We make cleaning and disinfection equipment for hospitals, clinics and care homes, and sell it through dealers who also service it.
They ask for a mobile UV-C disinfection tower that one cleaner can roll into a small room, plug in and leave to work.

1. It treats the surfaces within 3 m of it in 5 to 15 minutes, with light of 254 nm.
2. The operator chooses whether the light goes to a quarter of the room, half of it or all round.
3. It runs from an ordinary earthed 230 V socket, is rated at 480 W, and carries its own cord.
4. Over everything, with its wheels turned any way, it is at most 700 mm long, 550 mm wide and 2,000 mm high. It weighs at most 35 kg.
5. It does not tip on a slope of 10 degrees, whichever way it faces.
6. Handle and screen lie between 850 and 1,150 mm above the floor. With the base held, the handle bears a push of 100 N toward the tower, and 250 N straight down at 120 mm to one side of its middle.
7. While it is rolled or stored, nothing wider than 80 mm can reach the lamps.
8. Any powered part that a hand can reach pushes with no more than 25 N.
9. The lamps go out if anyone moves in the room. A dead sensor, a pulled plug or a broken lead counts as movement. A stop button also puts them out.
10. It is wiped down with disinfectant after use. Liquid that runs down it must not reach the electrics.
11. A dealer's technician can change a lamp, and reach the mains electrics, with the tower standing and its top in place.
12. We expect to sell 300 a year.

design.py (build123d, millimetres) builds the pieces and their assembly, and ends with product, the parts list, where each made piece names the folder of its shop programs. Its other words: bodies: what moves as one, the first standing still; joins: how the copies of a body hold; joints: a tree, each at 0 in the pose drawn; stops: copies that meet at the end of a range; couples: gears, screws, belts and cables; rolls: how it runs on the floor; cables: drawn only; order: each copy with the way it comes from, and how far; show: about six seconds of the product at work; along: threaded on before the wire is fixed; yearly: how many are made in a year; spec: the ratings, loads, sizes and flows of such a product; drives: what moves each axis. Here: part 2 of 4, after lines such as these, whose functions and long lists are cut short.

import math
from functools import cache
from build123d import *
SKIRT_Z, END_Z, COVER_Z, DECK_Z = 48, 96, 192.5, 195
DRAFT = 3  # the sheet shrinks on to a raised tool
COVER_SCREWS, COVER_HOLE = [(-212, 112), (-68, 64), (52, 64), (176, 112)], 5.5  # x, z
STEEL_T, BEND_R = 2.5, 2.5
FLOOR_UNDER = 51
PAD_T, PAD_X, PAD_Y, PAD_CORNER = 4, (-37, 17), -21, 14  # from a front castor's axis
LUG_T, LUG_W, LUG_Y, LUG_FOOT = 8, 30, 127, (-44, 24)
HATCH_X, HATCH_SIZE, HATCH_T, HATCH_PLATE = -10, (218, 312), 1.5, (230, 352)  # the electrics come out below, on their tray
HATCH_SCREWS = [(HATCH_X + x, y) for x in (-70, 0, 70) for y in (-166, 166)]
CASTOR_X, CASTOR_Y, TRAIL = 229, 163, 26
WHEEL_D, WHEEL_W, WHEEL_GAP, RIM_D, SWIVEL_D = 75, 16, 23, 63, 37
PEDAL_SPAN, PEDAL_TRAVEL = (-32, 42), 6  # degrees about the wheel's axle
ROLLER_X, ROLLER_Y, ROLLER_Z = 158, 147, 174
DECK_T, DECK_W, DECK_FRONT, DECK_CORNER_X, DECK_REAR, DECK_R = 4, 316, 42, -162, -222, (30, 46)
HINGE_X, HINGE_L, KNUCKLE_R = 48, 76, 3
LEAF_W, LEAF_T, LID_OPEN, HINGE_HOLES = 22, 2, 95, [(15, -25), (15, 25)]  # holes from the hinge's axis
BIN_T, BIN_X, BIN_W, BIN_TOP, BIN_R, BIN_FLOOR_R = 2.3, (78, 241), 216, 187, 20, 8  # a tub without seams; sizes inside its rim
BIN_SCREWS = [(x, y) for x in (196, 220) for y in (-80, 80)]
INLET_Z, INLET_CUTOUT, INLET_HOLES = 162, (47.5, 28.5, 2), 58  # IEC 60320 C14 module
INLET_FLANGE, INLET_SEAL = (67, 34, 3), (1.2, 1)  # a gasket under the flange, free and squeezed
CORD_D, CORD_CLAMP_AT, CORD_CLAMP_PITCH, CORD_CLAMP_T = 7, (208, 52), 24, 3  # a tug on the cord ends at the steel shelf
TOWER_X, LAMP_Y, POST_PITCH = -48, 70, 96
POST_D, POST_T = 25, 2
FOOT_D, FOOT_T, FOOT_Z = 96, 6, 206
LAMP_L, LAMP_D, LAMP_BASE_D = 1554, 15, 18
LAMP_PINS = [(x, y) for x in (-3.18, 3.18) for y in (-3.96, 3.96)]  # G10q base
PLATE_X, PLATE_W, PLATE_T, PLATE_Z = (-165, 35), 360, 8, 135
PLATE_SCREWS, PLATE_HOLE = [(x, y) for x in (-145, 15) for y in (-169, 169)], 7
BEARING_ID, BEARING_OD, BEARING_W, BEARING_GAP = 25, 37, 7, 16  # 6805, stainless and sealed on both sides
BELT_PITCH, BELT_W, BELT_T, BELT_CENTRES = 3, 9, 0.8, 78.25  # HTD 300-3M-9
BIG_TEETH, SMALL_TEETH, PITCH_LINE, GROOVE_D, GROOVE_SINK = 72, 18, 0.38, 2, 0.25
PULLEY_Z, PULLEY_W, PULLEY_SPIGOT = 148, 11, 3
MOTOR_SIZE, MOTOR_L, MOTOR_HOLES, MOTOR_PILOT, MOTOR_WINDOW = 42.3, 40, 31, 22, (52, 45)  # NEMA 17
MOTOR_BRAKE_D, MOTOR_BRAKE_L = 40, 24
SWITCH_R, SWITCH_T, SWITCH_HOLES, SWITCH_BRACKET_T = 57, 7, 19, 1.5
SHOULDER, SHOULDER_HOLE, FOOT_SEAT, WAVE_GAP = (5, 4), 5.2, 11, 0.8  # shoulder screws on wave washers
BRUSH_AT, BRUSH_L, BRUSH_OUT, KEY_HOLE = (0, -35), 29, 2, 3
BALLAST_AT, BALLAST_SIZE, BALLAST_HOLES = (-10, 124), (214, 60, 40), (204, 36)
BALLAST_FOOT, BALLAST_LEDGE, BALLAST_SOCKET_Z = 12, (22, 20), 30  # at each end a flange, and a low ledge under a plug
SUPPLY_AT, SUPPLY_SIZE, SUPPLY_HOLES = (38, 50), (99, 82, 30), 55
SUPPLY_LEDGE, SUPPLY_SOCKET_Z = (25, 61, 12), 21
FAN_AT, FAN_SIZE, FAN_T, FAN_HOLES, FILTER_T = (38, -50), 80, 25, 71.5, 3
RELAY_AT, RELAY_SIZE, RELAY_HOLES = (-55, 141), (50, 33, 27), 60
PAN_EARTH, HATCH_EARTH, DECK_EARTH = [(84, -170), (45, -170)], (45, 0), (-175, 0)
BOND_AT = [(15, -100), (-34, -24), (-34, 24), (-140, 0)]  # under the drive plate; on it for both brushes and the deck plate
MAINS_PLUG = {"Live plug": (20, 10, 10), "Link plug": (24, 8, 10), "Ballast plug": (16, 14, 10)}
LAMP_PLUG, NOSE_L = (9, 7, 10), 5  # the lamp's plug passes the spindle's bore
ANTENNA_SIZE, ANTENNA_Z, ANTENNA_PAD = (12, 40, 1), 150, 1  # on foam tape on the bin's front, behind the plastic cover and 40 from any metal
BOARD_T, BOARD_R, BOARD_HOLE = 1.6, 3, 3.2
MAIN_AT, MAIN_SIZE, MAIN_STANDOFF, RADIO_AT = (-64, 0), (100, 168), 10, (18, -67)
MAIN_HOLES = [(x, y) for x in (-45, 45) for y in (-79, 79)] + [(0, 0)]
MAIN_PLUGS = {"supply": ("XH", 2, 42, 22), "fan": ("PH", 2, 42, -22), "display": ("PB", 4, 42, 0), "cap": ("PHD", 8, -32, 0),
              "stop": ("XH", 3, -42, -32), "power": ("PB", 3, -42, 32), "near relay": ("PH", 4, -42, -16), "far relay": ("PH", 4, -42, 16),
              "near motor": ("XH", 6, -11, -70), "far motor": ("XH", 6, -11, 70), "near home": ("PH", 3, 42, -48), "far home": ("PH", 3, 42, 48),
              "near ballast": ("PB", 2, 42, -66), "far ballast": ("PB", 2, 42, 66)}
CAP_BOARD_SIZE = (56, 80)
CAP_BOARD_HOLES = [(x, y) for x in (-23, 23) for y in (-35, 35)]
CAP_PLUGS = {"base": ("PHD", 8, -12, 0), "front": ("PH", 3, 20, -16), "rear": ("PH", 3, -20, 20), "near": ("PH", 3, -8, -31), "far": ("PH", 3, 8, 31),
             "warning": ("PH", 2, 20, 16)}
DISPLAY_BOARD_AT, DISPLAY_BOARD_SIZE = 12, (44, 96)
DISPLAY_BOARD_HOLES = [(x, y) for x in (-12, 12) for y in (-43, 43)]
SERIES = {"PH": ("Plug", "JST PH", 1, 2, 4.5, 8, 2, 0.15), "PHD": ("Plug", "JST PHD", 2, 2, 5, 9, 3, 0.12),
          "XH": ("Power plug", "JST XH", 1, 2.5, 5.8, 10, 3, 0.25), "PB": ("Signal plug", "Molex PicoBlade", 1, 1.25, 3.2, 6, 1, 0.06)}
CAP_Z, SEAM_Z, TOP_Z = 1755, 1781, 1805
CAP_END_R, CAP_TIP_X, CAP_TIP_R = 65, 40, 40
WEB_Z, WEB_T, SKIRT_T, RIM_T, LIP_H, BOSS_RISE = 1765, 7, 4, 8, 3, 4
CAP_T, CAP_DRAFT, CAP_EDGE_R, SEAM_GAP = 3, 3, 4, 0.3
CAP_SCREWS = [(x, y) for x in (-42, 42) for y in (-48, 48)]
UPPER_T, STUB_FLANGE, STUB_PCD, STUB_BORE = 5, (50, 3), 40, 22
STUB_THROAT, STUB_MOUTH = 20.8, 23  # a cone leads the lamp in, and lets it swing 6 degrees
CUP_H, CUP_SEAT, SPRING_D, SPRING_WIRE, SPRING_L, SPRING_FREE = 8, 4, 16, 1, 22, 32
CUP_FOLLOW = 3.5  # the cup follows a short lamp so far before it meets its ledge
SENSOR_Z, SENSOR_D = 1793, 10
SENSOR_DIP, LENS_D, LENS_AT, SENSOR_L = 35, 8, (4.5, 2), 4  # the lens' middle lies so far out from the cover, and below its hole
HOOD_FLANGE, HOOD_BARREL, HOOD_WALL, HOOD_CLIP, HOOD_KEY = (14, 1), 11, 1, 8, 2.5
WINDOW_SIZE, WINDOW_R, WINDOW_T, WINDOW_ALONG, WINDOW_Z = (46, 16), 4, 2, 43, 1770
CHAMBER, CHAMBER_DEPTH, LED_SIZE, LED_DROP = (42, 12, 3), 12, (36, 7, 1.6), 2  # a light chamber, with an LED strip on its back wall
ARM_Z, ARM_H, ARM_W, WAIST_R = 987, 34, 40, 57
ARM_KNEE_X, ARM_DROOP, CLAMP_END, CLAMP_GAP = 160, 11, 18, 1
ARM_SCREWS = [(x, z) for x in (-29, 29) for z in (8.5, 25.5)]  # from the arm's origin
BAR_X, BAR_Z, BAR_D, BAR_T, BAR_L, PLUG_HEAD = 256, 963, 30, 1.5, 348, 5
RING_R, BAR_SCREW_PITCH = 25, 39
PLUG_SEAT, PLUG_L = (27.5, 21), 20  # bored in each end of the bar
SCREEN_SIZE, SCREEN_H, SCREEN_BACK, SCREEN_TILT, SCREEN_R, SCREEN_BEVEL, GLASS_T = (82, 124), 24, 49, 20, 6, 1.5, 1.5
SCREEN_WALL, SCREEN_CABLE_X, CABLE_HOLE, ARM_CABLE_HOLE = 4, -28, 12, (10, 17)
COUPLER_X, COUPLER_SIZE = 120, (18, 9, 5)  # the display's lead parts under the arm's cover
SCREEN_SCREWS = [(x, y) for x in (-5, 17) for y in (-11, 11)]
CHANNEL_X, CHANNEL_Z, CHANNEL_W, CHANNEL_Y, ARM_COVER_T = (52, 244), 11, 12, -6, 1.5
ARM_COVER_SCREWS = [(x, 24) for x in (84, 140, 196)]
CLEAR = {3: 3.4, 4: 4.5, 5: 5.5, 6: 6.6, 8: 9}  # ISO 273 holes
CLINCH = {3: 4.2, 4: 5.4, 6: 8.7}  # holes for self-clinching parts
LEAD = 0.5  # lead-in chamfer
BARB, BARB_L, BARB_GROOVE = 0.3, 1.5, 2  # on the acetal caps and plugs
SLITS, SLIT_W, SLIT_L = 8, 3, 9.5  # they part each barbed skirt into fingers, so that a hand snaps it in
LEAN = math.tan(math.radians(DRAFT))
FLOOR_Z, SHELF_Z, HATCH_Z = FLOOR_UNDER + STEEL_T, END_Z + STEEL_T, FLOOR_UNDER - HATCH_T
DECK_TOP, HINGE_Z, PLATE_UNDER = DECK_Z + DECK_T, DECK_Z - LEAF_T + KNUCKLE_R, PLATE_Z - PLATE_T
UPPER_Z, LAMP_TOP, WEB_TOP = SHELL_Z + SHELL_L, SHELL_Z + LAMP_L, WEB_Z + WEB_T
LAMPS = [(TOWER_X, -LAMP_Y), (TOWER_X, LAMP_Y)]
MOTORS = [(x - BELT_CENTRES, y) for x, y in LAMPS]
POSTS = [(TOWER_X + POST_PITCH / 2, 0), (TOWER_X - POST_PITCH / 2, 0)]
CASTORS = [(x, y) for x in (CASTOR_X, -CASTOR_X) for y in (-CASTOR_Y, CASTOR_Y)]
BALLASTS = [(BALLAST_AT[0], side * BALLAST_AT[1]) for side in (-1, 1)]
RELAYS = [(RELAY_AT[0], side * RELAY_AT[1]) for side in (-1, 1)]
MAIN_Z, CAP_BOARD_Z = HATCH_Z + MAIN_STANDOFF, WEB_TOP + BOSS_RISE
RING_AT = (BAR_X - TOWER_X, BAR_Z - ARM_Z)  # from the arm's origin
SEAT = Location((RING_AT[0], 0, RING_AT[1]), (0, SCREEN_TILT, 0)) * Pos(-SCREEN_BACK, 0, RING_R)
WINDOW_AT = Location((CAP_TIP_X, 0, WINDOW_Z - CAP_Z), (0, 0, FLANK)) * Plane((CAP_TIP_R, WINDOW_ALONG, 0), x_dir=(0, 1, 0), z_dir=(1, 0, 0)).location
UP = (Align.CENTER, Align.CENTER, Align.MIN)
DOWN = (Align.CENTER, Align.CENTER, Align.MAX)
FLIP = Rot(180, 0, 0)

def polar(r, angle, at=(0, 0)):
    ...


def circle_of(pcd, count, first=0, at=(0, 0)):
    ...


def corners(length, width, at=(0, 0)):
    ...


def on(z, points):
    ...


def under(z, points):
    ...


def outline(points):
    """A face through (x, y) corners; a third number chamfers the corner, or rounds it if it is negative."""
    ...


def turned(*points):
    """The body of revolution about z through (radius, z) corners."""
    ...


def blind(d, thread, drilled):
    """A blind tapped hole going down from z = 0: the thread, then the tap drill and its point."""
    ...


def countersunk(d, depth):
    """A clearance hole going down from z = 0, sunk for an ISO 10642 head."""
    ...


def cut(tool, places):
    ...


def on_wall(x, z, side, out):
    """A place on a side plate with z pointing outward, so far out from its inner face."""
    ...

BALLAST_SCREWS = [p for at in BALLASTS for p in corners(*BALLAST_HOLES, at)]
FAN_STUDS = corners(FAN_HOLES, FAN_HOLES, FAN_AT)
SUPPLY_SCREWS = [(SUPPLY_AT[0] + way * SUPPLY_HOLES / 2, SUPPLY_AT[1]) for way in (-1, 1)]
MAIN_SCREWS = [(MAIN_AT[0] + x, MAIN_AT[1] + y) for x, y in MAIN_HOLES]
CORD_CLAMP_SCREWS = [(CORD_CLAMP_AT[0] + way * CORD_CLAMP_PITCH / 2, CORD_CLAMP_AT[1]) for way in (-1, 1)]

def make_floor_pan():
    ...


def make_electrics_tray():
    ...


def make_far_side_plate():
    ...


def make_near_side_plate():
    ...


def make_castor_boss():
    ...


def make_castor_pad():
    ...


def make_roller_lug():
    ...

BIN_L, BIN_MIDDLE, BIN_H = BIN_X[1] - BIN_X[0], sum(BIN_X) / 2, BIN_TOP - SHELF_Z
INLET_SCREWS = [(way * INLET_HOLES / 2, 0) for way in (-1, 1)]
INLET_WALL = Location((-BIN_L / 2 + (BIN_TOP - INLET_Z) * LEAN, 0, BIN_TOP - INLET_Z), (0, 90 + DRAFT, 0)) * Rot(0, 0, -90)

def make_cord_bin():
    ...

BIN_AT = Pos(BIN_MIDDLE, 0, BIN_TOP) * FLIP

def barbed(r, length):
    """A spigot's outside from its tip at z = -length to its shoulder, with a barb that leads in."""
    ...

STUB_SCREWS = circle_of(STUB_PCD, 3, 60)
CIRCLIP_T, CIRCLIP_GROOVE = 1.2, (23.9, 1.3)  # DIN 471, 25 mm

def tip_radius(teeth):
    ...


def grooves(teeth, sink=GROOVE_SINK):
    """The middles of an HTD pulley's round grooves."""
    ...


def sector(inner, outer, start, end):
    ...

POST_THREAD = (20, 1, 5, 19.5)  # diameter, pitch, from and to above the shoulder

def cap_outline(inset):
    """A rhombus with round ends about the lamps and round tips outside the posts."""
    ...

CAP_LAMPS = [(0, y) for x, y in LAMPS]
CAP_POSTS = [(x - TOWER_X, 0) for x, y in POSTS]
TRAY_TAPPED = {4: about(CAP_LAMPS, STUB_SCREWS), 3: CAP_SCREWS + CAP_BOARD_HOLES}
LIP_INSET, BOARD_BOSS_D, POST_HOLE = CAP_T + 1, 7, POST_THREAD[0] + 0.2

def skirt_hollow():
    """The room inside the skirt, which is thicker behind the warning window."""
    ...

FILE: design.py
def make_cap_tray():
    seam, floor = SEAM_Z - CAP_Z, WEB_TOP - CAP_Z
    with BuildPart() as tray:
        extrude(cap_outline(0), seam - SEAM_GAP, dir=(0, 0, 1))
        extrude(cap_outline(LIP_INSET), seam + LIP_H, dir=(0, 0, 1))
        extrude(skirt_hollow(), WEB_Z - CAP_Z, dir=(0, 0, 1), mode=Mode.SUBTRACT)
        extrude(Plane.XY.offset(floor) * cap_outline(RIM_T), seam, dir=(0, 0, 1), mode=Mode.SUBTRACT)
        with Locations(on(floor, CAP_BOARD_HOLES)):
            Cylinder(BOARD_BOSS_D / 2, BOSS_RISE, align=UP)
        for d, points in [*TRAY_TAPPED.items(), (BEARING_ID, CAP_LAMPS), (POST_HOLE, CAP_POSTS)]:
            with Locations(points):
                Hole(d / 2)
        chamfer(tray.edges().filter_by(GeomType.CIRCLE).filter_by(lambda e: abs(2 * e.radius - BEARING_ID) < 0.01).group_by(Axis.Z)[-1], LEAD)
        with BuildSketch(Plane(WINDOW_AT)):
            RectangleRounded(*WINDOW_SIZE, WINDOW_R)
        extrude(amount=-WINDOW_T, mode=Mode.SUBTRACT)
        with BuildSketch(Plane(WINDOW_AT)):
            RectangleRounded(*CHAMBER)
        extrude(amount=-CHAMBER_DEPTH, mode=Mode.SUBTRACT)  # above the web it opens to the inside, for the strip's plug
    return tray.part


def make_warning_window():
    with BuildPart() as window:
        with BuildSketch():
            RectangleRounded(WINDOW_SIZE[0] - 0.4, WINDOW_SIZE[1] - 0.4, WINDOW_R - 0.2)
        extrude(amount=WINDOW_T)
    return window.part


@cache
def cap_body(inset):
    with BuildPart() as body:
        extrude(cap_outline(inset), TOP_Z - SEAM_Z - inset, dir=(0, 0, 1), taper=CAP_DRAFT)
        fillet(body.edges().group_by(Axis.Z)[-1], CAP_EDGE_R + 1 - inset)
    return body.part


# The four motion sensors' holes, on the cover's outer face with z pointing outward: front, far, rear, near
SENSORS = [Rot(0, 0, 90 * k) * Location((reach - (SENSOR_Z - SEAM_Z) * math.tan(math.radians(CAP_DRAFT)), 0, SENSOR_Z - SEAM_Z), (0, 90 - CAP_DRAFT, 0))
           for k, reach in enumerate((CAP_TIP_X + CAP_TIP_R, LAMP_Y + CAP_END_R) * 2)]
SENSOR_KEY = Pos(SENSOR_D / 2, 0)  # from a hole, whose x points down: a notch lets the hood in one way up only
LENS = Location((LENS_AT[1], 0, LENS_AT[0]), (0, SENSOR_DIP + CAP_DRAFT, 0))


def make_cap_cover():
    with BuildPart() as cover:
        add(cap_body(0))
        add(cap_body(CAP_T), mode=Mode.SUBTRACT)
        with Locations(CAP_SCREWS):
            Hole(CLEAR[3] / 2)
        with Locations(SENSORS):
            Cylinder(SENSOR_D / 2, 4 * CAP_T, mode=Mode.SUBTRACT)
            with Locations(SENSOR_KEY):
                Cylinder(HOOD_KEY / 2, 4 * CAP_T, mode=Mode.SUBTRACT)
    return cover.part


def make_sensor_hood():
    (flange, thick), r, catch = HOOD_FLANGE, SENSOR_D / 2 - 0.1, -CAP_T - 0.45
    with BuildPart() as hood:  # its slit skirt clips into the cover
        with Locations(LENS):
            Cylinder(HOOD_BARREL / 2, flange, align=DOWN)
        split(bisect_by=Plane.XY, keep=Keep.TOP)
        Cylinder(flange / 2, flange, align=UP, mode=Mode.INTERSECT)
        add(turned((0, -HOOD_CLIP), (r - 0.2, -HOOD_CLIP), (r + 0.5, catch), (r, catch), (r, 0), (flange / 2, 0), (flange / 2, thick, 0.3), (0, thick)))
        with Locations(SENSOR_KEY):
            Cylinder(HOOD_KEY / 2 - 0.15, CAP_T, align=DOWN)
        with Locations((0, 0, thick)):
            Cylinder(r - HOOD_WALL, HOOD_CLIP + thick, align=DOWN, mode=Mode.SUBTRACT)
        with PolarLocations(r, 4, 45):
            Box(3, 2, HOOD_CLIP, align=DOWN, mode=Mode.SUBTRACT)
        with Locations(LENS):
            Cylinder(LENS_D / 2 + 0.1, 2 * SENSOR_L, mode=Mode.SUBTRACT)
            Cylinder(LENS_D / 2 - 1.5, SENSOR_L + 2, align=DOWN, mode=Mode.SUBTRACT)  # for the lead
    return hood.part


STUB_SPIGOT = (27, 1.5)


def make_upper_stub():
    (flange, thick), seat, (spigot, rise) = STUB_FLANGE, BEARING_ID / 2 - 0.03, STUB_SPIGOT  # the bearing slides and settles on it
    end, ledge, throat = UPPER_Z - 6 - WEB_TOP, LAMP_TOP - CUP_SEAT - CUP_FOLLOW - WEB_TOP, STUB_THROAT / 2
    with BuildPart() as stub:
        add(turned((STUB_MOUTH / 2, end), (seat, end, LEAD), (seat, 0), (flange / 2, 0, LEAD), (flange / 2, thick, LEAD), (spigot / 2 - 0.02, thick),
                   (spigot / 2 - 0.02, thick + rise, 0.3), (STUB_BORE / 2, thick + rise, LEAD), (STUB_BORE / 2, ledge), (throat, ledge), (throat, ledge - 1)))
        with Locations(STUB_SCREWS):
            Hole(CLEAR[4] / 2)
    return stub.part


HOUSING_Z, SPRING_Z = WEB_TOP + STUB_FLANGE[1], LAMP_TOP + 2


def make_spring_housing():
    (flange, thick), (spigot, rise), seat = STUB_FLANGE, STUB_SPIGOT, SPRING_Z + SPRING_L - HOUSING_Z
    with BuildPart() as housing:
        add(turned((spigot / 2, 0, 0.3), (flange / 2, 0, LEAD), (flange / 2, thick, LEAD), (15, thick), (15, seat + 2, 1), (4, seat + 2), (4, seat),
                   (SPRING_D / 2 + 0.3, seat), (SPRING_D / 2 + 0.3, seat - 2), (STUB_BORE / 2 + 0.2, seat - 2), (STUB_BORE / 2 + 0.2, rise + 0.5), (spigot / 2, rise + 0.5)))
        with Locations(STUB_SCREWS):
            Hole(CLEAR[4] / 2)
    return housing.part


def make_lamp_cup():
    r, lamp, spring, top = STUB_BORE / 2 - 0.1, LAMP_BASE_D / 2 + 0.2, SPRING_D / 2 + 0.3, CUP_H - CUP_SEAT
    with BuildPart() as cup:  # its mouth flares, so that the lamp can lean in it
        add(turned((4, 0), (lamp, 0), (lamp, -1), (r - 1, -CUP_SEAT), (r, -CUP_SEAT, 0.2), (r, top, LEAD), (spring, top), (spring, 2), (4, 2)))
    return cup.part


def make_lamp_spring():
    with BuildPart() as spring:
        Cylinder(SPRING_D / 2, SPRING_L, align=UP)
        Hole(SPRING_D / 2 - SPRING_WIRE)
    return spring.part


# ---------------------------------------------------------------- arm, screen and crossbar
# The arm's origin lies on its underside, midway between the posts.

ARM_REAR, ARM_STEP = -POST_PITCH / 2 - ARM_W / 2, POST_PITCH / 2 + CLAMP_END
BAR_SCREWS = [(RING_AT[0] + way * BAR_SCREW_PITCH / 2, 0) for way in (-1, 1)]
ARM_TAPS = {"clamp": (6, 12, 15), "bar": (4, 8, 10), "screen": (4, 10, 13), "cover": (3, 8, 10)}


@cache
def arm_profile():
    """The arm from the side: level, then down under the screen's seat to the upper half of the crossbar's ring."""
    x, z = RING_AT
    tangent, knee = polar(RING_R, 90 - SCREEN_TILT, RING_AT), ARM_KNEE_X - TOWER_X
    brow = tangent[0] - (ARM_H - tangent[1]) / math.tan(math.radians(SCREEN_TILT))
    with BuildSketch(mode=Mode.PRIVATE) as profile:
        add(outline([(ARM_REAR, 0), (knee, 0, -60), (x, (knee - x) * math.tan(math.radians(ARM_DROOP))), tangent, (brow, ARM_H, -30), (ARM_REAR, ARM_H)]))
        with Locations(RING_AT):
            Circle(RING_R)
            Circle(BAR_D / 2, mode=Mode.SUBTRACT)
        with Locations((x, z + CLAMP_GAP / 2)):
            Rectangle(3 * RING_R, 2 * RING_R, align=(Align.CENTER, Align.MAX), mode=Mode.SUBTRACT)
        fillet(profile.vertices().sort_by_distance((x - RING_R, z + 10, 0))[0], 6.5)
    return profile.sketch


@cache
def arm_plan():
    """The arm from above: round behind the rear post, and waisted between the shells."""
    with BuildSketch(mode=Mode.PRIVATE) as plan:
        SlotArc(Edge.make_line((-POST_PITCH / 2, 0), (RING_AT[0] + 2 * RING_R, 0)), ARM_W)
        with Locations(CAP_LAMPS):
            Circle(WAIST_R, mode=Mode.SUBTRACT)
    return plan.sketch


def arm_channel():
    with BuildSketch(mode=Mode.PRIVATE) as channel:
        with Locations((sum(CHANNEL_X) / 2, CHANNEL_Z)):
            SlotOverall(CHANNEL_X[1] - CHANNEL_X[0], CHANNEL_W)
    return channel.sketch


def arm_cover_outline(gap):
    start, knee, end, top = ARM_STEP + 8 + gap, ARM_KNEE_X - TOWER_X, CHANNEL_X[1] + 3 - gap, ARM_H - 4 - gap
    return outline([(start, 2.5 + gap, -3.5 + gap), (end, 2.5 + gap, -3.5 + gap), (end, CHANNEL_Z + 8.5 - gap, -3.5 + gap), (knee, top, -10), (start, top, -3.5 + gap)])


def far_side(y, points):
    """Places at (x, z) with their z toward +y."""
    return [Location((x, y, z), (-90, 0, 0)) for x, z in points]


def make_arm():
    with BuildPart() as arm:
        extrude(Plane.XZ * arm_profile(), ARM_W / 2, both=True)
        extrude(arm_plan(), 2 * ARM_H, both=True, mode=Mode.INTERSECT)
        with Locations((ARM_STEP, -CLAMP_GAP / 2, 0)):
            Box(2 * POST_PITCH, ARM_W, 3 * ARM_H, align=(Align.MAX, Align.MIN, Align.CENTER), mode=Mode.SUBTRACT)
        with Locations(CAP_POSTS):
            Hole(POST_D / 2)
        extrude(Plane.XZ.offset(-CHANNEL_Y) * arm_channel(), -ARM_W, mode=Mode.SUBTRACT)
        extrude(Plane.XZ.offset(-ARM_W / 2) * arm_cover_outline(0), ARM_COVER_T, mode=Mode.SUBTRACT)
        with Locations(SEAT * Pos(SCREEN_CABLE_X, 0)):
            Cylinder(ARM_CABLE_HOLE[0] / 2, ARM_CABLE_HOLE[1], align=DOWN, mode=Mode.SUBTRACT)
        add(cut(blind(*ARM_TAPS["clamp"]), far_side(-CLAMP_GAP / 2, ARM_SCREWS)), mode=Mode.SUBTRACT)
        add(cut(blind(*ARM_TAPS["cover"]), far_side(ARM_W / 2 - ARM_COVER_T, ARM_COVER_SCREWS)), mode=Mode.SUBTRACT)
        add(cut(blind(*ARM_TAPS["bar"]), under(RING_AT[1] + CLAMP_GAP / 2, BAR_SCREWS)), mode=Mode.SUBTRACT)
        add(cut(blind(*ARM_TAPS["screen"]), [SEAT * place for place in on(0, SCREEN_SCREWS)]), mode=Mode.SUBTRACT)
    return arm.part


ARM_SCREW_Y, BAR_SCREW_DROP = 10, 5  # where the screws' heads bear
COUNTERBORE = {4: 7.5, 6: 11}


def make_arm_clamp():
    with BuildPart() as clamp:
        extrude(arm_plan(), ARM_H, dir=(0, 0, 1))
        with Locations((ARM_STEP - 0.3, CLAMP_GAP / 2, 0)):
            Box(2 * POST_PITCH, ARM_W, 3 * ARM_H, align=(Align.MAX, Align.MIN, Align.CENTER), mode=Mode.INTERSECT)
        with Locations(CAP_POSTS):
            Hole(POST_D / 2)
        extrude(Plane.XZ * arm_channel(), CHANNEL_Y, mode=Mode.SUBTRACT)  # room for the cable's grommet
        with Locations(far_side(ARM_W / 2, ARM_SCREWS)):
            CounterBoreHole(CLEAR[6] / 2, COUNTERBORE[6] / 2, ARM_W / 2 - ARM_SCREW_Y)
    return clamp.part


def make_arm_cover():
    with BuildPart() as cover:
        extrude(arm_cover_outline(0.25), ARM_COVER_T)
        with Locations(ARM_COVER_SCREWS):
            Hole(CLEAR[3] / 2)
    return cover.part


def head_notches():
    """Room for the bar screws' heads, open to the outside."""
    return [Pos(way * (BAR_SCREW_PITCH / 2 + 5), 0) * SlotCenterToCenter(10, COUNTERBORE[4], mode=Mode.PRIVATE) for way in (-1, 1)]


def make_bar_clamp():
    notches = head_notches()
    with BuildPart() as clamp:
        Cylinder(RING_R, ARM_W, rotation=(90, 0, 0))
        Cylinder(BAR_D / 2, ARM_W, rotation=(90, 0, 0), mode=Mode.SUBTRACT)
        split(bisect_by=Plane.XY.offset(-CLAMP_GAP / 2), keep=Keep.BOTTOM)
        for notch in notches:
            extrude(Plane.XY.offset(-BAR_SCREW_DROP) * notch, -RING_R, mode=Mode.SUBTRACT)
        with GridLocations(BAR_SCREW_PITCH, 0, 2, 1):
            Hole(CLEAR[4] / 2)
    return clamp.part


PLUG_GROOVE = (PLUG_SEAT[0] + 2 * BARB + 0.2, PLUG_L - BARB_L - 0.1 + BARB_GROOVE)  # diameter, and depth of its far flank


def make_crossbar():
    with BuildPart() as bar:
        Cylinder(BAR_D / 2, BAR_L)
        Hole(BAR_D / 2 - BAR_T)
        with Locations(Pos(0, 0, BAR_L / 2), Pos(0, 0, -BAR_L / 2) * FLIP):
            Cylinder(PLUG_SEAT[0] / 2, PLUG_SEAT[1], align=DOWN, mode=Mode.SUBTRACT)
            with Locations((0, 0, -PLUG_GROOVE[1])):
                Cylinder(PLUG_GROOVE[0] / 2, BARB_GROOVE, align=UP, mode=Mode.SUBTRACT)
    return bar.part


def make_bar_plug():
    spigot = PLUG_SEAT[0] / 2
    with BuildPart() as plug:
        add(turned((6, -10), (spigot - 1.4, -10), (spigot - 1.4, -PLUG_L), *barbed(spigot, PLUG_L), (BAR_D / 2, 0), (BAR_D / 2, PLUG_HEAD, -2), (6, PLUG_HEAD, 1)))
        with Locations((0, 0, -PLUG_L)), PolarLocations(spigot, SLITS):
            Box(2 * SLIT_W, SLIT_W, SLIT_L, align=UP, mode=Mode.SUBTRACT)
    return plug.part


DISPLAY_SCREWS = [(DISPLAY_BOARD_AT + x, y) for x, y in DISPLAY_BOARD_HOLES]
DISPLAY_BOARD_Z, SCREEN_POCKET = SCREEN_WALL + BOSS_RISE, (SCREEN_SIZE[0] - 2 * SCREEN_WALL, SCREEN_SIZE[1] - 2 * SCREEN_WALL, 4.5)
DISPLAY_TAP = (3, 5.3, 6.2)


def make_screen_housing():
    with BuildPart() as housing:
        with BuildSketch():
            RectangleRounded(*SCREEN_SIZE, SCREEN_R)
        extrude(amount=SCREEN_H)
        chamfer(housing.edges().group_by(Axis.Z)[0], SCREEN_BEVEL)
        with BuildSketch(Plane.XY.offset(SCREEN_WALL)):
            RectangleRounded(*SCREEN_POCKET)
        extrude(amount=SCREEN_H, mode=Mode.SUBTRACT)
        with Locations(on(SCREEN_WALL, DISPLAY_SCREWS)):
            Cylinder(BOARD_BOSS_D / 2, BOSS_RISE, align=UP)
        add(cut(blind(*DISPLAY_TAP), on(DISPLAY_BOARD_Z, DISPLAY_SCREWS)), mode=Mode.SUBTRACT)
        add(cut(countersunk(4, SCREEN_WALL), on(SCREEN_WALL, SCREEN_SCREWS)), mode=Mode.SUBTRACT)
        with Locations((SCREEN_CABLE_X, 0)):
            Hole(CABLE_HOLE / 2)
    return housing.part


# ---------------------------------------------------------------- circuit boards

def bare_board(size, holes):
    with BuildPart() as board:
        with BuildSketch():
            RectangleRounded(*size, BOARD_R)
            with Locations(holes):
                Circle(BOARD_HOLE / 2, mode=Mode.SUBTRACT)
        extrude(amount=BOARD_T)
    return board.part


def make_main_board():
    return bare_board(MAIN_SIZE, MAIN_HOLES)


def make_cap_board():
    return bare_board(CAP_BOARD_SIZE, CAP_BOARD_HOLES)


def make_display_board():
    return bare_board(DISPLAY_BOARD_SIZE, DISPLAY_BOARD_HOLES)


# ---------------------------------------------------------------- standard parts

def hexagon(across_flats):
    return outline(circle_of(across_flats / math.cos(math.pi / 6), 6))


@cache
def screw(standard, d, length):
    r, key = d / 2, {3: 2.5, 4: 3, 6: 5, 8: 6}[d]
    shank = [(0, -length), (r, -length, 0.12 * d)]
    if standard == "ISO4762":
        head = {3: 2.75, 4: 3.5, 6: 5, 8: 6.5}[d]
        corners_, top = [(r, 0), (head, 0), (head, d, 0.1 * d), (0, d)], d
    elif standard == "ISO7380":
        corners_, top, key = [(r, 0), (0.95 * d, 0), (0.95 * d, 0.08 * d), (0.8 * d, 0.3 * d), (0.42 * d, 0.55 * d), (0, 0.55 * d)], 0.55 * d, key - 0.5
    elif standard == "ISO10642":
        corners_, top, key = [(r, -0.62 * d), (1.12 * d, 0), (0, 0)], 0, key - 0.5
    else:
        corners_, top, key = [(r, 0), (0, 0)], 0, d / 2
    with BuildPart() as part:
        add(turned(*shank, *corners_))
        extrude(Plane.XY.offset(top) * hexagon(key), -0.4 * d, mode=Mode.SUBTRACT)
    return part.part


@cache
def ring(bore, outside, height):
    with BuildPart() as part:
        Cylinder(outside / 2, height, align=UP)
        Hole(bore / 2)
    return part.part


@cache
def nut(d, across_flats, height):
    with BuildPart() as part:
        extrude(hexagon(across_flats), height)
        Hole(d / 2)
    return part.part


@cache
def lock_nut(d):
    across_flats, body, height = {3: (5.5, 2.4, 4), 4: (7, 3.2, 5)}[d]
    with BuildPart() as part:
        extrude(hexagon(across_flats), body)
        Cylinder(0.45 * across_flats, height, align=UP)
        Hole(d / 2)
    return part.part


@cache
def clinch_nut(d):
    body, height = {3: (6.3, 1.5), 4: (7.9, 2), 6: (11, 4)}[d]
    with BuildPart() as part:
        add(turned((d / 2, -0.9), (CLINCH[d] / 2, -0.9), (CLINCH[d] / 2, 0), (body / 2, 0), (body / 2, height), (d / 2, height)))
    return part.part


@cache
def pin(d, length):
    with BuildPart() as part:
        add(turned((0, 0), (d / 2, 0), (d / 2, length, 0.5), (0, length)))
    return part.part


@cache
def spacer(d, length):
    """A hexagonal male-female spacer standing on z = 0."""
    with BuildPart() as part:
        extrude(hexagon({3: 5.5, 4: 7}[d]), length)
        Cylinder(d / 2, 6, align=DOWN)
        with Locations((0, 0, length)):
            Hole(d / 2, 10)
    return part.part


SHOULDER_THREAD = 8


def make_shoulder_screw():
    r, length = SHOULDER[0] / 2, SHOULDER[1]
    with BuildPart() as part:
        add(turned((0, -length - SHOULDER_THREAD), (2, -length - SHOULDER_THREAD, LEAD), (2, -length), (r, -length), (r, 0), (4.5, 0), (4.5, 2, 0.3), (0, 2)))
        extrude(Plane.XY.offset(2) * hexagon(2.5), -1.8, mode=Mode.SUBTRACT)
    return part.part


def make_bearing_inner():
    with BuildPart() as inner:
        add(turned((BEARING_ID / 2, 0, 0.3), (14.2, 0), (14.2, 2.5), (15.2, 2.5), (15.2, 4.5), (14.2, 4.5), (14.2, BEARING_W), (BEARING_ID / 2, BEARING_W, 0.3)))
    return inner.part


def make_bearing_outer():
    with BuildPart() as outer:
        add(turned((14.65, 0), (BEARING_OD / 2, 0, 0.3), (BEARING_OD / 2, BEARING_W, 0.3), (14.65, BEARING_W), (14.65, 4.52), (15.22, 4.52), (15.22, 2.48), (14.65, 2.48)))
    return outer.part


def make_circlip():
    with BuildPart() as clip:
        with BuildSketch():
            with Locations((-0.5, 0)):
                Circle(14.4)
            with Locations((13.9, 2.6), (13.9, -2.6)):
                Circle(2)
            Circle(CIRCLIP_GROOVE[0] / 2, mode=Mode.SUBTRACT)
            Rectangle(20, 1.6, align=(Align.MIN, Align.CENTER), mode=Mode.SUBTRACT)
        extrude(amount=CIRCLIP_T)
    return clip.part


# ---------------------------------------------------------------- bought units

SWIVEL_TOP = END_Z - 5
WHEEL_AT = Location((TRAIL, 0, WHEEL_D / 2), (90, 0, 0))


def make_castor_stem():
    with BuildPart() as stem:
        add(turned((0, 62), (8, 62), (8, 66), (6, 66), (6, END_Z + 25, 1), (0, END_Z + 25)))
        with Locations((0, 0, SWIVEL_TOP)):
            Cylinder(SWIVEL_D / 2 - 1, END_Z - SWIVEL_TOP, align=UP)
    return stem.part

def make_castor_body():
    r = WHEEL_D / 2
    with BuildPart() as body:
        add(turned((0, 52), (SWIVEL_D / 2, 52, -8), (SWIVEL_D / 2, SWIVEL_TOP - 0.1), (0, SWIVEL_TOP - 0.1)))
        extrude(WHEEL_AT * sector(r + 1.5, r + 5, PEDAL_SPAN[1], 115), SWIVEL_D / 2 - 1, both=True)
        with Locations(WHEEL_AT):
            Cylinder(r + 1.5, 2 * WHEEL_D, mode=Mode.SUBTRACT)
            Cylinder(r - 5, WHEEL_GAP - 1)
        extrude(WHEEL_AT * sector(r - 6, r + 2, PEDAL_SPAN[1], 150), WHEEL_GAP / 2 - 0.5, both=True)
        extrude(WHEEL_AT * sector(r - 6, r - 2, -50, PEDAL_SPAN[0] - PEDAL_TRAVEL), WHEEL_GAP / 2 - 0.5, both=True)  # the pedal's stop
        with Locations(WHEEL_AT):
            Hole(4.05)
        add(turned((0, 61.9), (8.1, 61.9), (8.1, 66.1), (6.05, 66.1), (6.05, END_Z), (0, END_Z)), mode=Mode.SUBTRACT)
    return body.part


def make_castor_pedal():
    r = WHEEL_D / 2
    with BuildPart() as pedal:
        extrude(sector(r - 4.95, r + 2, *PEDAL_SPAN), WHEEL_GAP / 2 - 0.5, both=True)
        for tab in ([(29.5, 26, -1), (34, 20), (50, 25, -2), (49, 31, -2)], [(35.5, -16), (32, -23), (48, -30, -3), (52, -21, -3)]):
            extrude(outline(tab), 14, both=True)
    return pedal.part


def make_castor_wheel():
    inner, outer = WHEEL_GAP / 2, WHEEL_GAP / 2 + WHEEL_W
    with BuildPart() as wheel:
        add(turned((0, -outer - 1), (RIM_D / 2, -outer), (RIM_D / 2, -inner), (4, -inner), (4, inner), (RIM_D / 2, inner), (RIM_D / 2, outer), (0, outer + 1)))
    return wheel.part


def make_castor_tyre():
    with BuildPart() as tyre:
        add(turned((RIM_D / 2, -WHEEL_W / 2), (WHEEL_D / 2, -WHEEL_W / 2, -4), (WHEEL_D / 2, WHEEL_W / 2, -4), (RIM_D / 2, WHEEL_W / 2)))
    return tyre.part


KNUCKLE_L = 40


def leaf(way):
    with BuildPart() as part:
        with Locations((0, 0, -KNUCKLE_R)):
            Box(LEAF_W, HINGE_L, LEAF_T, align=(Align.MIN if way > 0 else Align.MAX, Align.CENTER, Align.MIN))
        with Locations([(way * x, y) for x, y in HINGE_HOLES]):
            Hole(2)  # M4
        Cylinder(KNUCKLE_R, HINGE_L, rotation=(90, 0, 0))
    return part.part


def make_fixed_leaf():
    with BuildPart() as part:
        add(leaf(-1))
        Cylinder(KNUCKLE_R + 0.1, KNUCKLE_L + 0.2, rotation=(90, 0, 0), mode=Mode.SUBTRACT)
        Cylinder(KNUCKLE_R / 2, HINGE_L, rotation=(90, 0, 0))
    return part.part


def make_moving_leaf():
    with BuildPart() as part:
        add(leaf(1))
        with GridLocations(0, HINGE_L, 1, 2):
            Cylinder(KNUCKLE_R + 0.1, HINGE_L - KNUCKLE_L, rotation=(90, 0, 0), mode=Mode.SUBTRACT)
        with Locations(Rot(0, LID_OPEN, 0) * Pos(0, 0, LEAF_T - KNUCKLE_R)):
            Box(KNUCKLE_R + 1.2, KNUCKLE_L, LEAF_T, align=(Align.MAX, Align.CENTER, Align.MIN))  # the stop
        Cylinder(KNUCKLE_R / 2 + 0.03, HINGE_L, rotation=(90, 0, 0), mode=Mode.SUBTRACT)
    return part.part


def make_earth_brush():
    with BuildPart() as brush:  # its tip lies on z = 0, pressed in by half of its 4 mm stroke
        add(turned((0, -BRUSH_L), (3, -BRUSH_L, LEAD), (3, -BRUSH_OUT, LEAD), (2, -BRUSH_OUT), (2, 0, 0.3), (0, 0)))
    return brush.part


BUTTON_DEPTH, STOP_TRAVEL = 40, 4


def make_stop_body():
    with BuildPart() as body:
        add(turned((0, -BUTTON_DEPTH), (10, -BUTTON_DEPTH), (10, -14), (11, -14), (11, 0), (14.5, 0), (14.5, 11 - STOP_TRAVEL, 1), (7.05, 11 - STOP_TRAVEL),
                   (7.05, -4), (8.1, -4), (8.1, -12), (0, -12)))
    return body.part


def make_stop_head():
    with BuildPart() as head:
        add(turned((0, -6), (8, -6), (8, -4), (7, -4), (7, 11), (20, 11, -1.5), (20, 17, -3), (10, 19, -20), (0, 19)))
    return head.part


def make_power_button():
    with BuildPart() as button:
        add(turned((0, -BUTTON_DEPTH), (10, -BUTTON_DEPTH), (10, -14), (11, -14), (11, 0), (12.5, 0), (12.5, 2, 1), (9, 2), (9, 1.4), (8.4, 1.4), (8.4, 2), (0, 2)))
    return button.part


SHAFT_L, MOTOR_PLUG = 24, (MOTOR_SIZE / 2 + 4, 0, 6 - MOTOR_L)


def make_motor():
    with BuildPart() as motor:
        with BuildSketch() as frame:
            Rectangle(MOTOR_SIZE, MOTOR_SIZE)
            chamfer(frame.vertices(), 4)
        extrude(amount=-MOTOR_L)
        Cylinder(MOTOR_PILOT / 2, 2, align=UP)
        with Locations((0, 0, -MOTOR_L)):
            Cylinder(MOTOR_BRAKE_D / 2, MOTOR_BRAKE_L, align=DOWN)
        with Locations(MOTOR_PLUG):
            Box(6, 16, 8, align=(Align.MAX, Align.CENTER, Align.CENTER))
        with Locations(corners(MOTOR_HOLES, MOTOR_HOLES)):
            Cylinder(1.5, 4.5, align=DOWN, mode=Mode.SUBTRACT)
        add(turned((0, -35.1), (11.2, -35.1), (11.2, -7.9), (2.52, -7.9), (2.52, 2), (0, 2)), mode=Mode.SUBTRACT)
    return motor.part


def make_motor_rotor():
    with BuildPart() as rotor:
        add(turned((0, -35), (11, -35), (11, -8), (2.5, -8), (2.5, SHAFT_L, 0.3), (0, SHAFT_L)))
        with Locations((2, 0, 4)):
            Box(2, 6, SHAFT_L, align=(Align.MIN, Align.CENTER, Align.MIN), mode=Mode.SUBTRACT)
    return rotor.part


GRUB_Z = -4.5


def make_motor_pulley():
    tip = tip_radius(SMALL_TEETH)
    with BuildPart() as pulley:
        add(turned((2.5, -8), (7.5, -8), (7.5, -1), (10.5, -1), (10.5, 0), (tip, 0), (tip, PULLEY_W), (10.5, PULLEY_W), (10.5, PULLEY_W + 1), (2.5, PULLEY_W + 1)))
        with Locations(grooves(SMALL_TEETH)):
            Cylinder(GROOVE_D / 2, PULLEY_W, align=UP, mode=Mode.SUBTRACT)
        with Locations(Location((0, 0, GRUB_Z), (0, 90, 0))):
            Cylinder(1.5, 8, align=UP, mode=Mode.SUBTRACT)
    return pulley.part


def make_belt():
    def loop(extra):
        big, small = tip_radius(BIG_TEETH) + extra, tip_radius(SMALL_TEETH) + extra
        angle = 90 + math.degrees(math.asin((big - small) / BELT_CENTRES))
        a, b = ([polar(r, way * angle, (x, 0)) for way in (1, -1)] for r, x in ((big, 0), (small, -BELT_CENTRES)))
        return Face(Wire([Edge.make_three_point_arc(a[1], (big, 0), a[0]), Edge.make_line(a[0], b[0]),
                          Edge.make_three_point_arc(b[0], (-BELT_CENTRES - small, 0), b[1]), Edge.make_line(b[1], a[1])]))
    with BuildPart() as belt:  # drawn as its band, without teeth
        extrude(loop(BELT_T) - loop(0), BELT_W, dir=(0, 0, 1))
    return belt.part


def make_home_switch():
    with BuildPart() as switch:
        with BuildSketch(Plane.XZ):
            with Locations((SWITCH_R, 0)):
                RectangleRounded(7, SWITCH_HOLES + 6.5, 3)
                with GridLocations(0, SWITCH_HOLES, 1, 2):
                    Circle(1.6, mode=Mode.SUBTRACT)
            with Locations((SWITCH_R - 5, 0)):
                Rectangle(24, 12.6)
            with Locations((SWITCH_R - 13, 0)):
                Rectangle(10, 5, mode=Mode.SUBTRACT)
        extrude(amount=SWITCH_T / 2, both=True)
    return switch.part


def make_lamp_socket():
    r = LAMP_BASE_D / 2 - 0.05
    with BuildPart() as socket:
        add(turned((0, -14), (r, -14, LEAD), (r, 0), (12, 0), (12, FOOT_T, LEAD), (0, FOOT_T)))
        with Locations(on(FOOT_T, LAMP_PINS)):
            Hole(1.2, 9)
    return socket.part


LAMP_FOOT, LAMP_HEAD = 48, 28


def make_lamp_tube():
    with BuildPart() as tube:
        add(turned((LAMP_D / 2 - 1, 4), (LAMP_D / 2, 4), (LAMP_D / 2, LAMP_L - 4), (LAMP_D / 2 - 1, LAMP_L - 4)))
    return tube.part


def lamp_end(length):
    return turned((0, 0), (LAMP_BASE_D / 2, 0, LEAD), (LAMP_BASE_D / 2, length), (LAMP_D / 2, length), (LAMP_D / 2, 4), (0, 4))


def make_lamp_base():
    with BuildPart() as base:
        add(lamp_end(LAMP_FOOT))
        with Locations(LAMP_PINS):
            Cylinder(1.18, 8, align=DOWN)
    return base.part


def make_lamp_top():
    with BuildPart() as top:
        add(lamp_end(LAMP_HEAD))
    return top.part


def flanged_box(body, plate, holes):
    with BuildPart() as unit:
        Box(*body, align=UP)
        chamfer(unit.edges().group_by(Axis.Z)[-1], 1.5)
        Box(*plate, align=UP)
        with Locations(holes):
            Hole(CLEAR[4] / 2)
    return unit.part


def nose(size, tight=0):
    """A plug's nose below z = 0, or the socket that it latches in; one cut corner keys it."""
    a, b = (size[0] - 2 + tight) / 2, (size[1] - 2 + tight) / 2
    return Solid.extrude(outline([(-a, -b), (a, -b), (a, b, 1.5), (-a, b)]), (0, 0, -NOSE_L))


def lead_plug(size):
    with BuildPart() as plug:
        Box(*size, align=UP)
        chamfer(plug.edges().group_by(Axis.Z)[-1], 1)
        add(nose(size, 0.04))
    return plug.part


BALLAST_MAINS, BALLAST_LAMP = (Plane((way * (BALLAST_SIZE[0] / 2 - BALLAST_FOOT - BALLAST_LEDGE[0]), 0, BALLAST_SOCKET_Z), x_dir=(0, 1, 0), z_dir=(way, 0, 0)).location
                               for way in (1, -1))
RELAY_SOCKETS = [Location((RELAY_SIZE[0] / 2, y, 14), (0, 90, 0)) for y in (-8, 8)]  # in and out
RELAY_PLUGS = {"Near relay": ("Live plug", "Link plug"), "Far relay": ("Link plug", "Ballast plug")}
SUPPLY_SOCKET = Location(((SUPPLY_SIZE[0] - SUPPLY_LEDGE[0]) / 2, SUPPLY_LEDGE[1] - SUPPLY_SIZE[1] / 2, SUPPLY_SOCKET_Z), (90, 0, 0))


def make_ballast():
    (length, width, height), (ledge, low) = BALLAST_SIZE, BALLAST_LEDGE
    with BuildPart() as ballast:
        add(flanged_box((length - 2 * (BALLAST_FOOT + ledge), width, height), (length, width, 1.5), corners(*BALLAST_HOLES)))
        Box(length - 2 * BALLAST_FOOT, width, low, align=UP)
        add([BALLAST_MAINS * nose(MAINS_PLUG["Ballast plug"]), BALLAST_LAMP * nose(LAMP_PLUG)], mode=Mode.SUBTRACT)
    return ballast.part


def relay(name):
    with BuildPart() as part:  # each of its two tails ends in a socket that is keyed for its duty; they are drawn in its case
        add(flanged_box(RELAY_SIZE, (RELAY_HOLES + 9, 14, 2), [(way * RELAY_HOLES / 2, 0) for way in (-1, 1)]))
        add([place * nose(MAINS_PLUG[plug]) for place, plug in zip(RELAY_SOCKETS, RELAY_PLUGS[name])], mode=Mode.SUBTRACT)
    return part.part


def make_supply():
    with BuildPart() as supply:
        Box(*SUPPLY_SIZE, align=UP)
        with GridLocations(SUPPLY_HOLES, 0, 2, 1):
            Cylinder(1.5, 5, align=UP, mode=Mode.SUBTRACT)
        with Locations((-8, 0, SUPPLY_SIZE[2])), GridLocations(8, 0, 6, 1):
            Box(3, 60, 2, mode=Mode.SUBTRACT)
        with Locations((SUPPLY_SIZE[0] / 2, -SUPPLY_SIZE[1] / 2, SUPPLY_LEDGE[2])):
            Box(*SUPPLY_LEDGE[:2], SUPPLY_SIZE[2], align=(Align.MAX, Align.MIN, Align.MIN), mode=Mode.SUBTRACT)
        add(SUPPLY_SOCKET * nose(MAINS_PLUG["Live plug"]), mode=Mode.SUBTRACT)
    return supply.part


def make_fan_filter():
    with BuildPart() as dust:  # its fine mesh is drawn coarse
        with BuildSketch():
            RectangleRounded(FAN_SIZE + 4, FAN_SIZE + 4, 4)
            with GridLocations(12, 12, 6, 6):
                Rectangle(11, 11, mode=Mode.SUBTRACT)
        extrude(amount=FILTER_T)
    return dust.part


def make_fan():
    with BuildPart() as fan:
        with BuildSketch():
            RectangleRounded(FAN_SIZE, FAN_SIZE, 4)
            Circle(FAN_SIZE / 2 - 2, mode=Mode.SUBTRACT)
            Circle(15)
            with Locations(corners(FAN_HOLES, FAN_HOLES)):
                Circle(CLEAR[4] / 2, mode=Mode.SUBTRACT)
        extrude(amount=FAN_T)
        for angle in (0, 90):
            Box(FAN_SIZE - 2, 4, 3, rotation=(0, 0, angle), align=UP)
        with Locations((0, 0, 14)), PolarLocations(24, 7):
            Box(23, 20, 1, rotation=(40, 0, 0))
    return fan.part


INLET_DEPTH, INLET_SOCKET_Y, INLET_BODY = 38, -8, (INLET_CUTOUT[0] - 0.5, INLET_CUTOUT[1] - 0.5)
INLET_SOCKETS = [Location((way * INLET_BODY[0] / 2, 0, -24), (0, way * 90, 0)) for way in (-1, 1)]  # to relays and supply


def make_inlet():
    """Its flange lies on z = 0, and x runs along the bin's wall."""
    with BuildPart() as inlet:
        with BuildSketch():
            RectangleRounded(*INLET_BODY, INLET_CUTOUT[2])
        extrude(amount=-INLET_DEPTH)
        add(cut(nose(MAINS_PLUG["Live plug"]), INLET_SOCKETS), mode=Mode.SUBTRACT)
        Box(*INLET_FLANGE, align=UP)
        with Locations((15, 0, 3)):
            Box(11, 20, 4, align=UP)
        with Locations(INLET_SCREWS):
            Hole(CLEAR[3] / 2)
        with Locations((INLET_SOCKET_Y, 0, 3)):
            Box(24, 17, 16, align=DOWN, mode=Mode.SUBTRACT)
    return inlet.part


def make_inlet_seal():
    with BuildPart() as seal:
        with BuildSketch():
            Rectangle(*INLET_FLANGE[:2])
            RectangleRounded(*INLET_BODY, INLET_CUTOUT[2], mode=Mode.SUBTRACT)
            with Locations(INLET_SCREWS):
                Circle(CLEAR[3] / 2, mode=Mode.SUBTRACT)
        extrude(amount=-INLET_SEAL[0])
    return seal.part


def make_cord_clamp():
    r, rise = CORD_D / 2, CORD_D / 2 - 0.5  # it squeezes the sheath by 0.5
    with BuildPart() as clamp:
        with BuildSketch(Plane.XZ):
            Rectangle(CORD_CLAMP_PITCH + 10, CORD_CLAMP_T, align=(Align.CENTER, Align.MIN))
            with Locations((0, rise)):
                Circle(r + CORD_CLAMP_T)
                Circle(r, mode=Mode.SUBTRACT)
                Rectangle(CORD_D, CORD_D, align=(Align.CENTER, Align.MAX), mode=Mode.SUBTRACT)
        extrude(amount=5, both=True)
        split(bisect_by=Plane.XY, keep=Keep.TOP)
        with GridLocations(CORD_CLAMP_PITCH, 0, 2, 1):
            Hole(CLEAR[4] / 2)
    return clamp.part


def make_cord_coupler():
    with BuildPart() as coupler:
        Box(24.04, 17.04, 16, align=DOWN)
        Box(27, 20, 28, align=UP)
        chamfer(coupler.edges().group_by(Axis.Z)[-1], 4)
        Cylinder(5.5, 42, align=UP)
    return coupler.part


def make_wall_plug():
    with BuildPart() as plug:
        Box(36, 34, 22, align=UP)
        chamfer(plug.edges().filter_by(Axis.Y), 5)
        with Locations((0, -24, 11)):
            Cylinder(5.5, 16, rotation=(90, 0, 0))
        with Locations((-9.5, 26, 11), (9.5, 26, 11)):
            Cylinder(2.4, 19, rotation=(90, 0, 0))
    return plug.part


TERMINAL_BARREL, TERMINAL_T = (7.5, 12), 0.8


def make_ring_terminal():
    with BuildPart() as terminal:
        with BuildSketch():
            Circle(4)
            Rectangle(TERMINAL_BARREL[0], 3.6, align=(Align.MIN, Align.CENTER))
            Circle(2.15, mode=Mode.SUBTRACT)
        extrude(amount=TERMINAL_T)
        with Locations((TERMINAL_BARREL[0], 0)):
            Cylinder(2, TERMINAL_BARREL[1], align=UP)
    return terminal.part


@cache
def board_plug(series, ways):
    """A keyed header with its plug; the pins run along y."""
    rows, pitch, width, height = SERIES[series][2:6]
    span = (ways // rows - 1) * pitch
    with BuildPart() as plug:
        Box(width, span + 4, height - 2, align=UP)
        Box(width - 1, span + 3, height, align=UP)
        with Locations((width / 2, 0, height - 2)):
            Box(1, span, 3, align=(Align.MAX, Align.CENTER, Align.MAX), mode=Mode.SUBTRACT)
    return plug.part


def plug_name(series, ways):
    return f"{SERIES[series][0]} {ways} way"


def make_arm_coupler():
    with BuildPart() as coupler:
        Box(*COUPLER_SIZE, align=UP)
        chamfer(coupler.edges().group_by(Axis.Z)[-1].filter_by(Axis.X), 1)
    return coupler.part


def make_antenna():
    with BuildPart() as antenna:
        Box(*ANTENNA_SIZE, align=UP)
    return antenna.part


def make_antenna_pad():
    with BuildPart() as pad:
        Box(*ANTENNA_SIZE[:2], ANTENNA_PAD, align=DOWN)
    return pad.part


# Side-entry headers by series: piece, size when plugged, and the pins' distance behind its middle
SIDE_PLUGS = {"PB": ("Side signal plug", (6.5, 6.8, 3.5), 2.2), "PH": ("Side plug", (9.6, 10, 4.8), 2.5)}
# The base's 24 V lead is PicoBlade from end to end and the screen's lead is PH, so neither fits the other's header
DISPLAY_PLUGS = {"base": ("PB", 4, -15, 0), "screen": ("PH", 4, 8, 0)}


def side_plug(name):
    series, ways, *_ = DISPLAY_PLUGS[name]
    size, span = SIDE_PLUGS[series][1], (ways - 1) * SERIES[series][3]
    with BuildPart() as plug:
        Box(*size, align=UP)
        with Locations((0, 0, size[2])):
            Box(size[0] / 2, span, 1, align=(Align.MAX, Align.CENTER, Align.MAX), mode=Mode.SUBTRACT)
    return plug.part


LCD_T = 5


def make_motion_sensor():
    with BuildPart() as sensor:
        Sphere(LENS_D / 2, arc_size1=0, align=UP)
        Cylinder(LENS_D / 2, SENSOR_L, align=DOWN)
    return sensor.part


def make_warning_led():
    with BuildPart() as strip:
        Box(*LED_SIZE[:2], 0.6, align=UP)
        with GridLocations(LED_SIZE[0] / 6, 0, 6, 1):
            Box(3.5, 2.8, LED_SIZE[2], align=UP)
    return strip.part


def grommet(hole, bore, length):
    r = hole / 2 + 0.15  # the rubber is squeezed in its hole
    with BuildPart() as part:
        add(turned((bore / 2, -length), (r, -length, 0.3), (r, 0), (r + 1.3, 0), (r + 1.3, 1), (bore / 2, 1, -0.8)))
    return part.part


def make_touch_screen():
    with BuildPart() as screen:
        with BuildSketch():
            RectangleRounded(SCREEN_SIZE[0] - 1, SCREEN_SIZE[1] - 1, SCREEN_R - 0.5)
        extrude(amount=GLASS_T)
        Box(68, 106, LCD_T, align=DOWN)
    return screen.part


# ---------------------------------------------------------------- places

SIDES = ("near", "far")
LAMP_AT = on(0, LAMPS)
SHELL_AT = [LAMP_AT[0] * Rot(0, 0, 180), LAMP_AT[1]]  # parked, facing each other
MOTOR_AT, CASTOR_AT = on(PLATE_Z, MOTORS), on(0, CASTORS)
PAD_AT = [Location((x, y, SHELF_Z + PAD_T / 2), (180 * (y < 0), 180 * (x < 0), 0)) * Pos(0, 0, -PAD_T / 2) for x, y in CASTORS]
CAP_AT, ARM_AT, BAR_AT = Pos(TOWER_X, 0, 0), Pos(TOWER_X, 0, ARM_Z), Pos(BAR_X, 0, BAR_Z)
SCREEN_AT = ARM_AT * SEAT
POST_OUTLETS = [Location((POSTS[0][0] + POST_D / 2, 0, ARM_Z + CHANNEL_Z), (0, 90, 0)), Pos(*POSTS[1], WEB_Z + POST_THREAD[3])]
DISPLAY_BOARD = SCREEN_AT * Pos(DISPLAY_BOARD_AT, 0, DISPLAY_BOARD_Z)
SENSOR_AT = [CAP_AT * Pos(0, 0, SEAM_Z) * place for place in SENSORS]
WINDOW = CAP_AT * Pos(0, 0, CAP_Z) * WINDOW_AT
LED_AT = WINDOW * Pos(0, -LED_DROP, -CHAMBER_DEPTH)
ARM_COUPLER_AT = ARM_AT * Location((COUPLER_X, CHANNEL_Y, CHANNEL_Z), (-90, 0, 0))
INLET_AT = BIN_AT * INLET_WALL * Pos(0, 0, INLET_SEAL[1])
ANTENNA_AT = Location((BIN_X[1] + BIN_T - (BIN_TOP - ANTENNA_Z) * LEAN, 0, ANTENNA_Z), (0, 90 + DRAFT, 0)) * Pos(0, 0, ANTENNA_PAD)
BALLAST_PLACES = on(FLOOR_UNDER, BALLASTS)
RELAY_PLACES = dict(zip(RELAY_PLUGS, on(PLATE_Z, RELAYS)))
# Each mains plug's place, what it latches in, and its duty: inlet to relays and to supply, near relay in and out, far relay in and out, both ballasts, supply
MAINS_PLUGS = [*[(INLET_AT * place, "Mains inlet-1", "Live plug") for place in INLET_SOCKETS],
               *[(at * place, f"{name}-1", plug) for name, at in RELAY_PLACES.items() for place, plug in zip(RELAY_SOCKETS, RELAY_PLUGS[name])],
               *[(at * BALLAST_MAINS, f"Ballast-{k + 1}", "Ballast plug") for k, at in enumerate(BALLAST_PLACES)],
               (Pos(*SUPPLY_AT, FLOOR_UNDER) * SUPPLY_SOCKET, "Power supply-1", "Live plug")]
COUPLER_AT = INLET_AT * Pos(INLET_SOCKET_Y, 0, 3)
WALL_PLUG_AT = Pos(BIN_MIDDLE, 5, SHELF_Z + BIN_T)
# Earth points: the face with z pointing out of it, the sheet behind a stud, and the ways that its terminals point
EARTHS = [(Pos(*PAN_EARTH[0], FLOOR_Z), STEEL_T, [180]), (Pos(*PAN_EARTH[1], FLOOR_Z), STEEL_T, [0, 180]), (Pos(*HATCH_EARTH, FLOOR_UNDER), HATCH_T, [180]),
          (Pos(*DECK_EARTH, DECK_Z) * FLIP, DECK_T, [180]), (Pos(*BOND_AT[0], PLATE_UNDER) * FLIP, None, [0]), *[(face, None, [way]) for face, way in zip(on(PLATE_Z, BOND_AT[1:]), (0, 0, 180))]]
EARTH_HOSTS = ["Floor pan-1", "Floor pan-1", "Electrics tray-1", "Deck plate-1"]
TERMINAL_AT = [face * Location((0, 0, TERMINAL_T * k), way) for face, _, ways in EARTHS for k, way in enumerate(ways)]
WASHER_AT = [face * Pos(0, 0, TERMINAL_T * len(ways)) for face, _, ways in EARTHS]
PLUGS = {name: ((series, ways), Pos(MAIN_AT[0] + x, MAIN_AT[1] + y, MAIN_Z + BOARD_T)) for name, (series, ways, x, y) in MAIN_PLUGS.items()}
PLUGS |= {name: ((series, ways), CAP_AT * Pos(x, y, CAP_BOARD_Z + BOARD_T)) for name, (series, ways, x, y) in CAP_PLUGS.items()}
SIDE_PLUG_AT = [DISPLAY_BOARD * Location((x, y, BOARD_T), turn) for (_, _, x, y), turn in zip(DISPLAY_PLUGS.values(), (0, 180))]


def each(frames, places, piece):
    return [frame * place * piece for frame in frames for place in places]


def at_height(frames, z, piece):
    return each(frames, [Pos(0, 0, z)], piece)


def plugs_of(*kind):
    return [place * board_plug(*kind) for its_kind, place in PLUGS.values() if its_kind == kind]


def mains_plugs(duty):
    return cut(lead_plug(MAINS_PLUG[duty]), [place for place, _, its_duty in MAINS_PLUGS if its_duty == duty])


if __name__ == "__main__":
    assembly = Compound(children=[
        Location() * make_floor_pan(),  # Floor pan-1
        Location() * make_near_side_plate(),  # Near side plate-1
        Location() * make_far_side_plate(),  # Far side plate-1
        *at_height(CASTOR_AT, END_Z, make_castor_boss()),  # Castor boss
        *cut(make_castor_pad(), PAD_AT),  # Castor pad
        *cut(make_roller_lug(), [Location((ROLLER_X, y, ROLLER_Z), (90, 0, 0)) for y in (-LUG_Y, LUG_Y + LUG_T)]),  # Roller lug
        *cut(clinch_nut(4), on(FLOOR_Z, HATCH_SCREWS) + under(END_Z, BIN_SCREWS + CORD_CLAMP_SCREWS)),  # Floor nut
        *cut(clinch_nut(4), [on_wall(x, z, side, 0) * FLIP for side in (-1, 1) for x, z in COVER_SCREWS]),  # Cover nut
        *cut(clinch_nut(6), under(PLATE_UNDER - STEEL_T, PLATE_SCREWS)),  # Flange nut
        *cut(ring(3, CLINCH[3], MAIN_STANDOFF), on(HATCH_Z, MAIN_SCREWS)),  # Board standoff
        *cut(pin(4, 10), [face * Pos(0, 0, -sheet) for face, sheet, _ in EARTHS if sheet]),  # Earth stud
        *cut(make_ring_terminal(), TERMINAL_AT),  # Earth terminal
        *cut(ring(4.3, 8, 0.5), WASHER_AT),  # Lock washer
        *at_height(WASHER_AT[:len(EARTH_HOSTS)], 0.5, nut(4, 7, 3.2)),  # Earth nut
        *at_height(WASHER_AT[len(EARTH_HOSTS):], 0.5, screw("ISO7380", 4, 8)),  # Bond screw
        *cut(make_castor_stem(), CASTOR_AT),  # Castor stem
        *cut(make_castor_body(), CASTOR_AT),  # Castor body
        *each(CASTOR_AT[:2], [WHEEL_AT], make_castor_pedal()),  # Castor pedal
        *each(CASTOR_AT, [WHEEL_AT], make_castor_wheel()),  # Castor wheel
        *each(CASTOR_AT, [WHEEL_AT * Pos(0, 0, way * (WHEEL_GAP + WHEEL_W) / 2) for way in (1, -1)], make_castor_tyre()),  # Castor tyre
        Pos(0, 0, HATCH_Z) * make_electrics_tray(),  # Electrics tray-1
        *cut(clinch_nut(4), under(HATCH_Z, BALLAST_SCREWS)),  # Tray nut
        *cut(screw("ISO7380", 4, 6), under(HATCH_Z, HATCH_SCREWS)),  # Tray screw
        *cut(make_ballast(), BALLAST_PLACES),  # Ballast
        *each(BALLAST_PLACES, [BALLAST_LAMP], lead_plug(LAMP_PLUG)),  # Lamp plug
        *mains_plugs("Live plug"),  # Live plug
        *mains_plugs("Link plug"),  # Link plug
        *mains_plugs("Ballast plug"),  # Ballast plug
        *cut(screw("ISO7380", 4, 6), on(FLOOR_UNDER + 1.5, BALLAST_SCREWS)),  # Ballast screw
        Pos(*SUPPLY_AT, FLOOR_UNDER) * make_supply(),  # Power supply-1
        *cut(screw("ISO7380", 3, 5), under(HATCH_Z, SUPPLY_SCREWS)),  # Supply screw
        Pos(*FAN_AT, FLOOR_UNDER) * make_fan(),  # Fan-1
        *cut(pin(4, 35), on(HATCH_Z, FAN_STUDS)),  # Fan stud
        *cut(lock_nut(4), on(FLOOR_UNDER + FAN_T, FAN_STUDS)),  # Fan nut
        Pos(*FAN_AT, HATCH_Z - FILTER_T) * make_fan_filter(),  # Fan filter-1
        Pos(*MAIN_AT, MAIN_Z) * make_main_board(),  # Main board-1
        *cut(screw("ISO7380", 3, 6), on(MAIN_Z + BOARD_T, MAIN_SCREWS)),  # Main board screw
        *plugs_of("PH", 2),  # Plug 2 way
        *plugs_of("PH", 3),  # Plug 3 way
        *plugs_of("PH", 4),  # Plug 4 way
        *plugs_of("PHD", 8),  # Plug 8 way
        *plugs_of("XH", 2),  # Power plug 2 way
        *plugs_of("XH", 3),  # Power plug 3 way
        *plugs_of("XH", 6),  # Power plug 6 way
        *plugs_of("PB", 2),  # Signal plug 2 way
        *plugs_of("PB", 3),  # Signal plug 3 way
        *plugs_of("PB", 4),  # Signal plug 4 way
        BIN_AT * make_cord_bin(),  # Cord bin-1
        *cut(ring(4.3, 9, 0.8), on(SHELF_Z + BIN_T, BIN_SCREWS)),  # Sealing washer
        *cut(screw("ISO7380", 4, 10), on(SHELF_Z + BIN_T + 0.8, BIN_SCREWS)),  # Bin screw
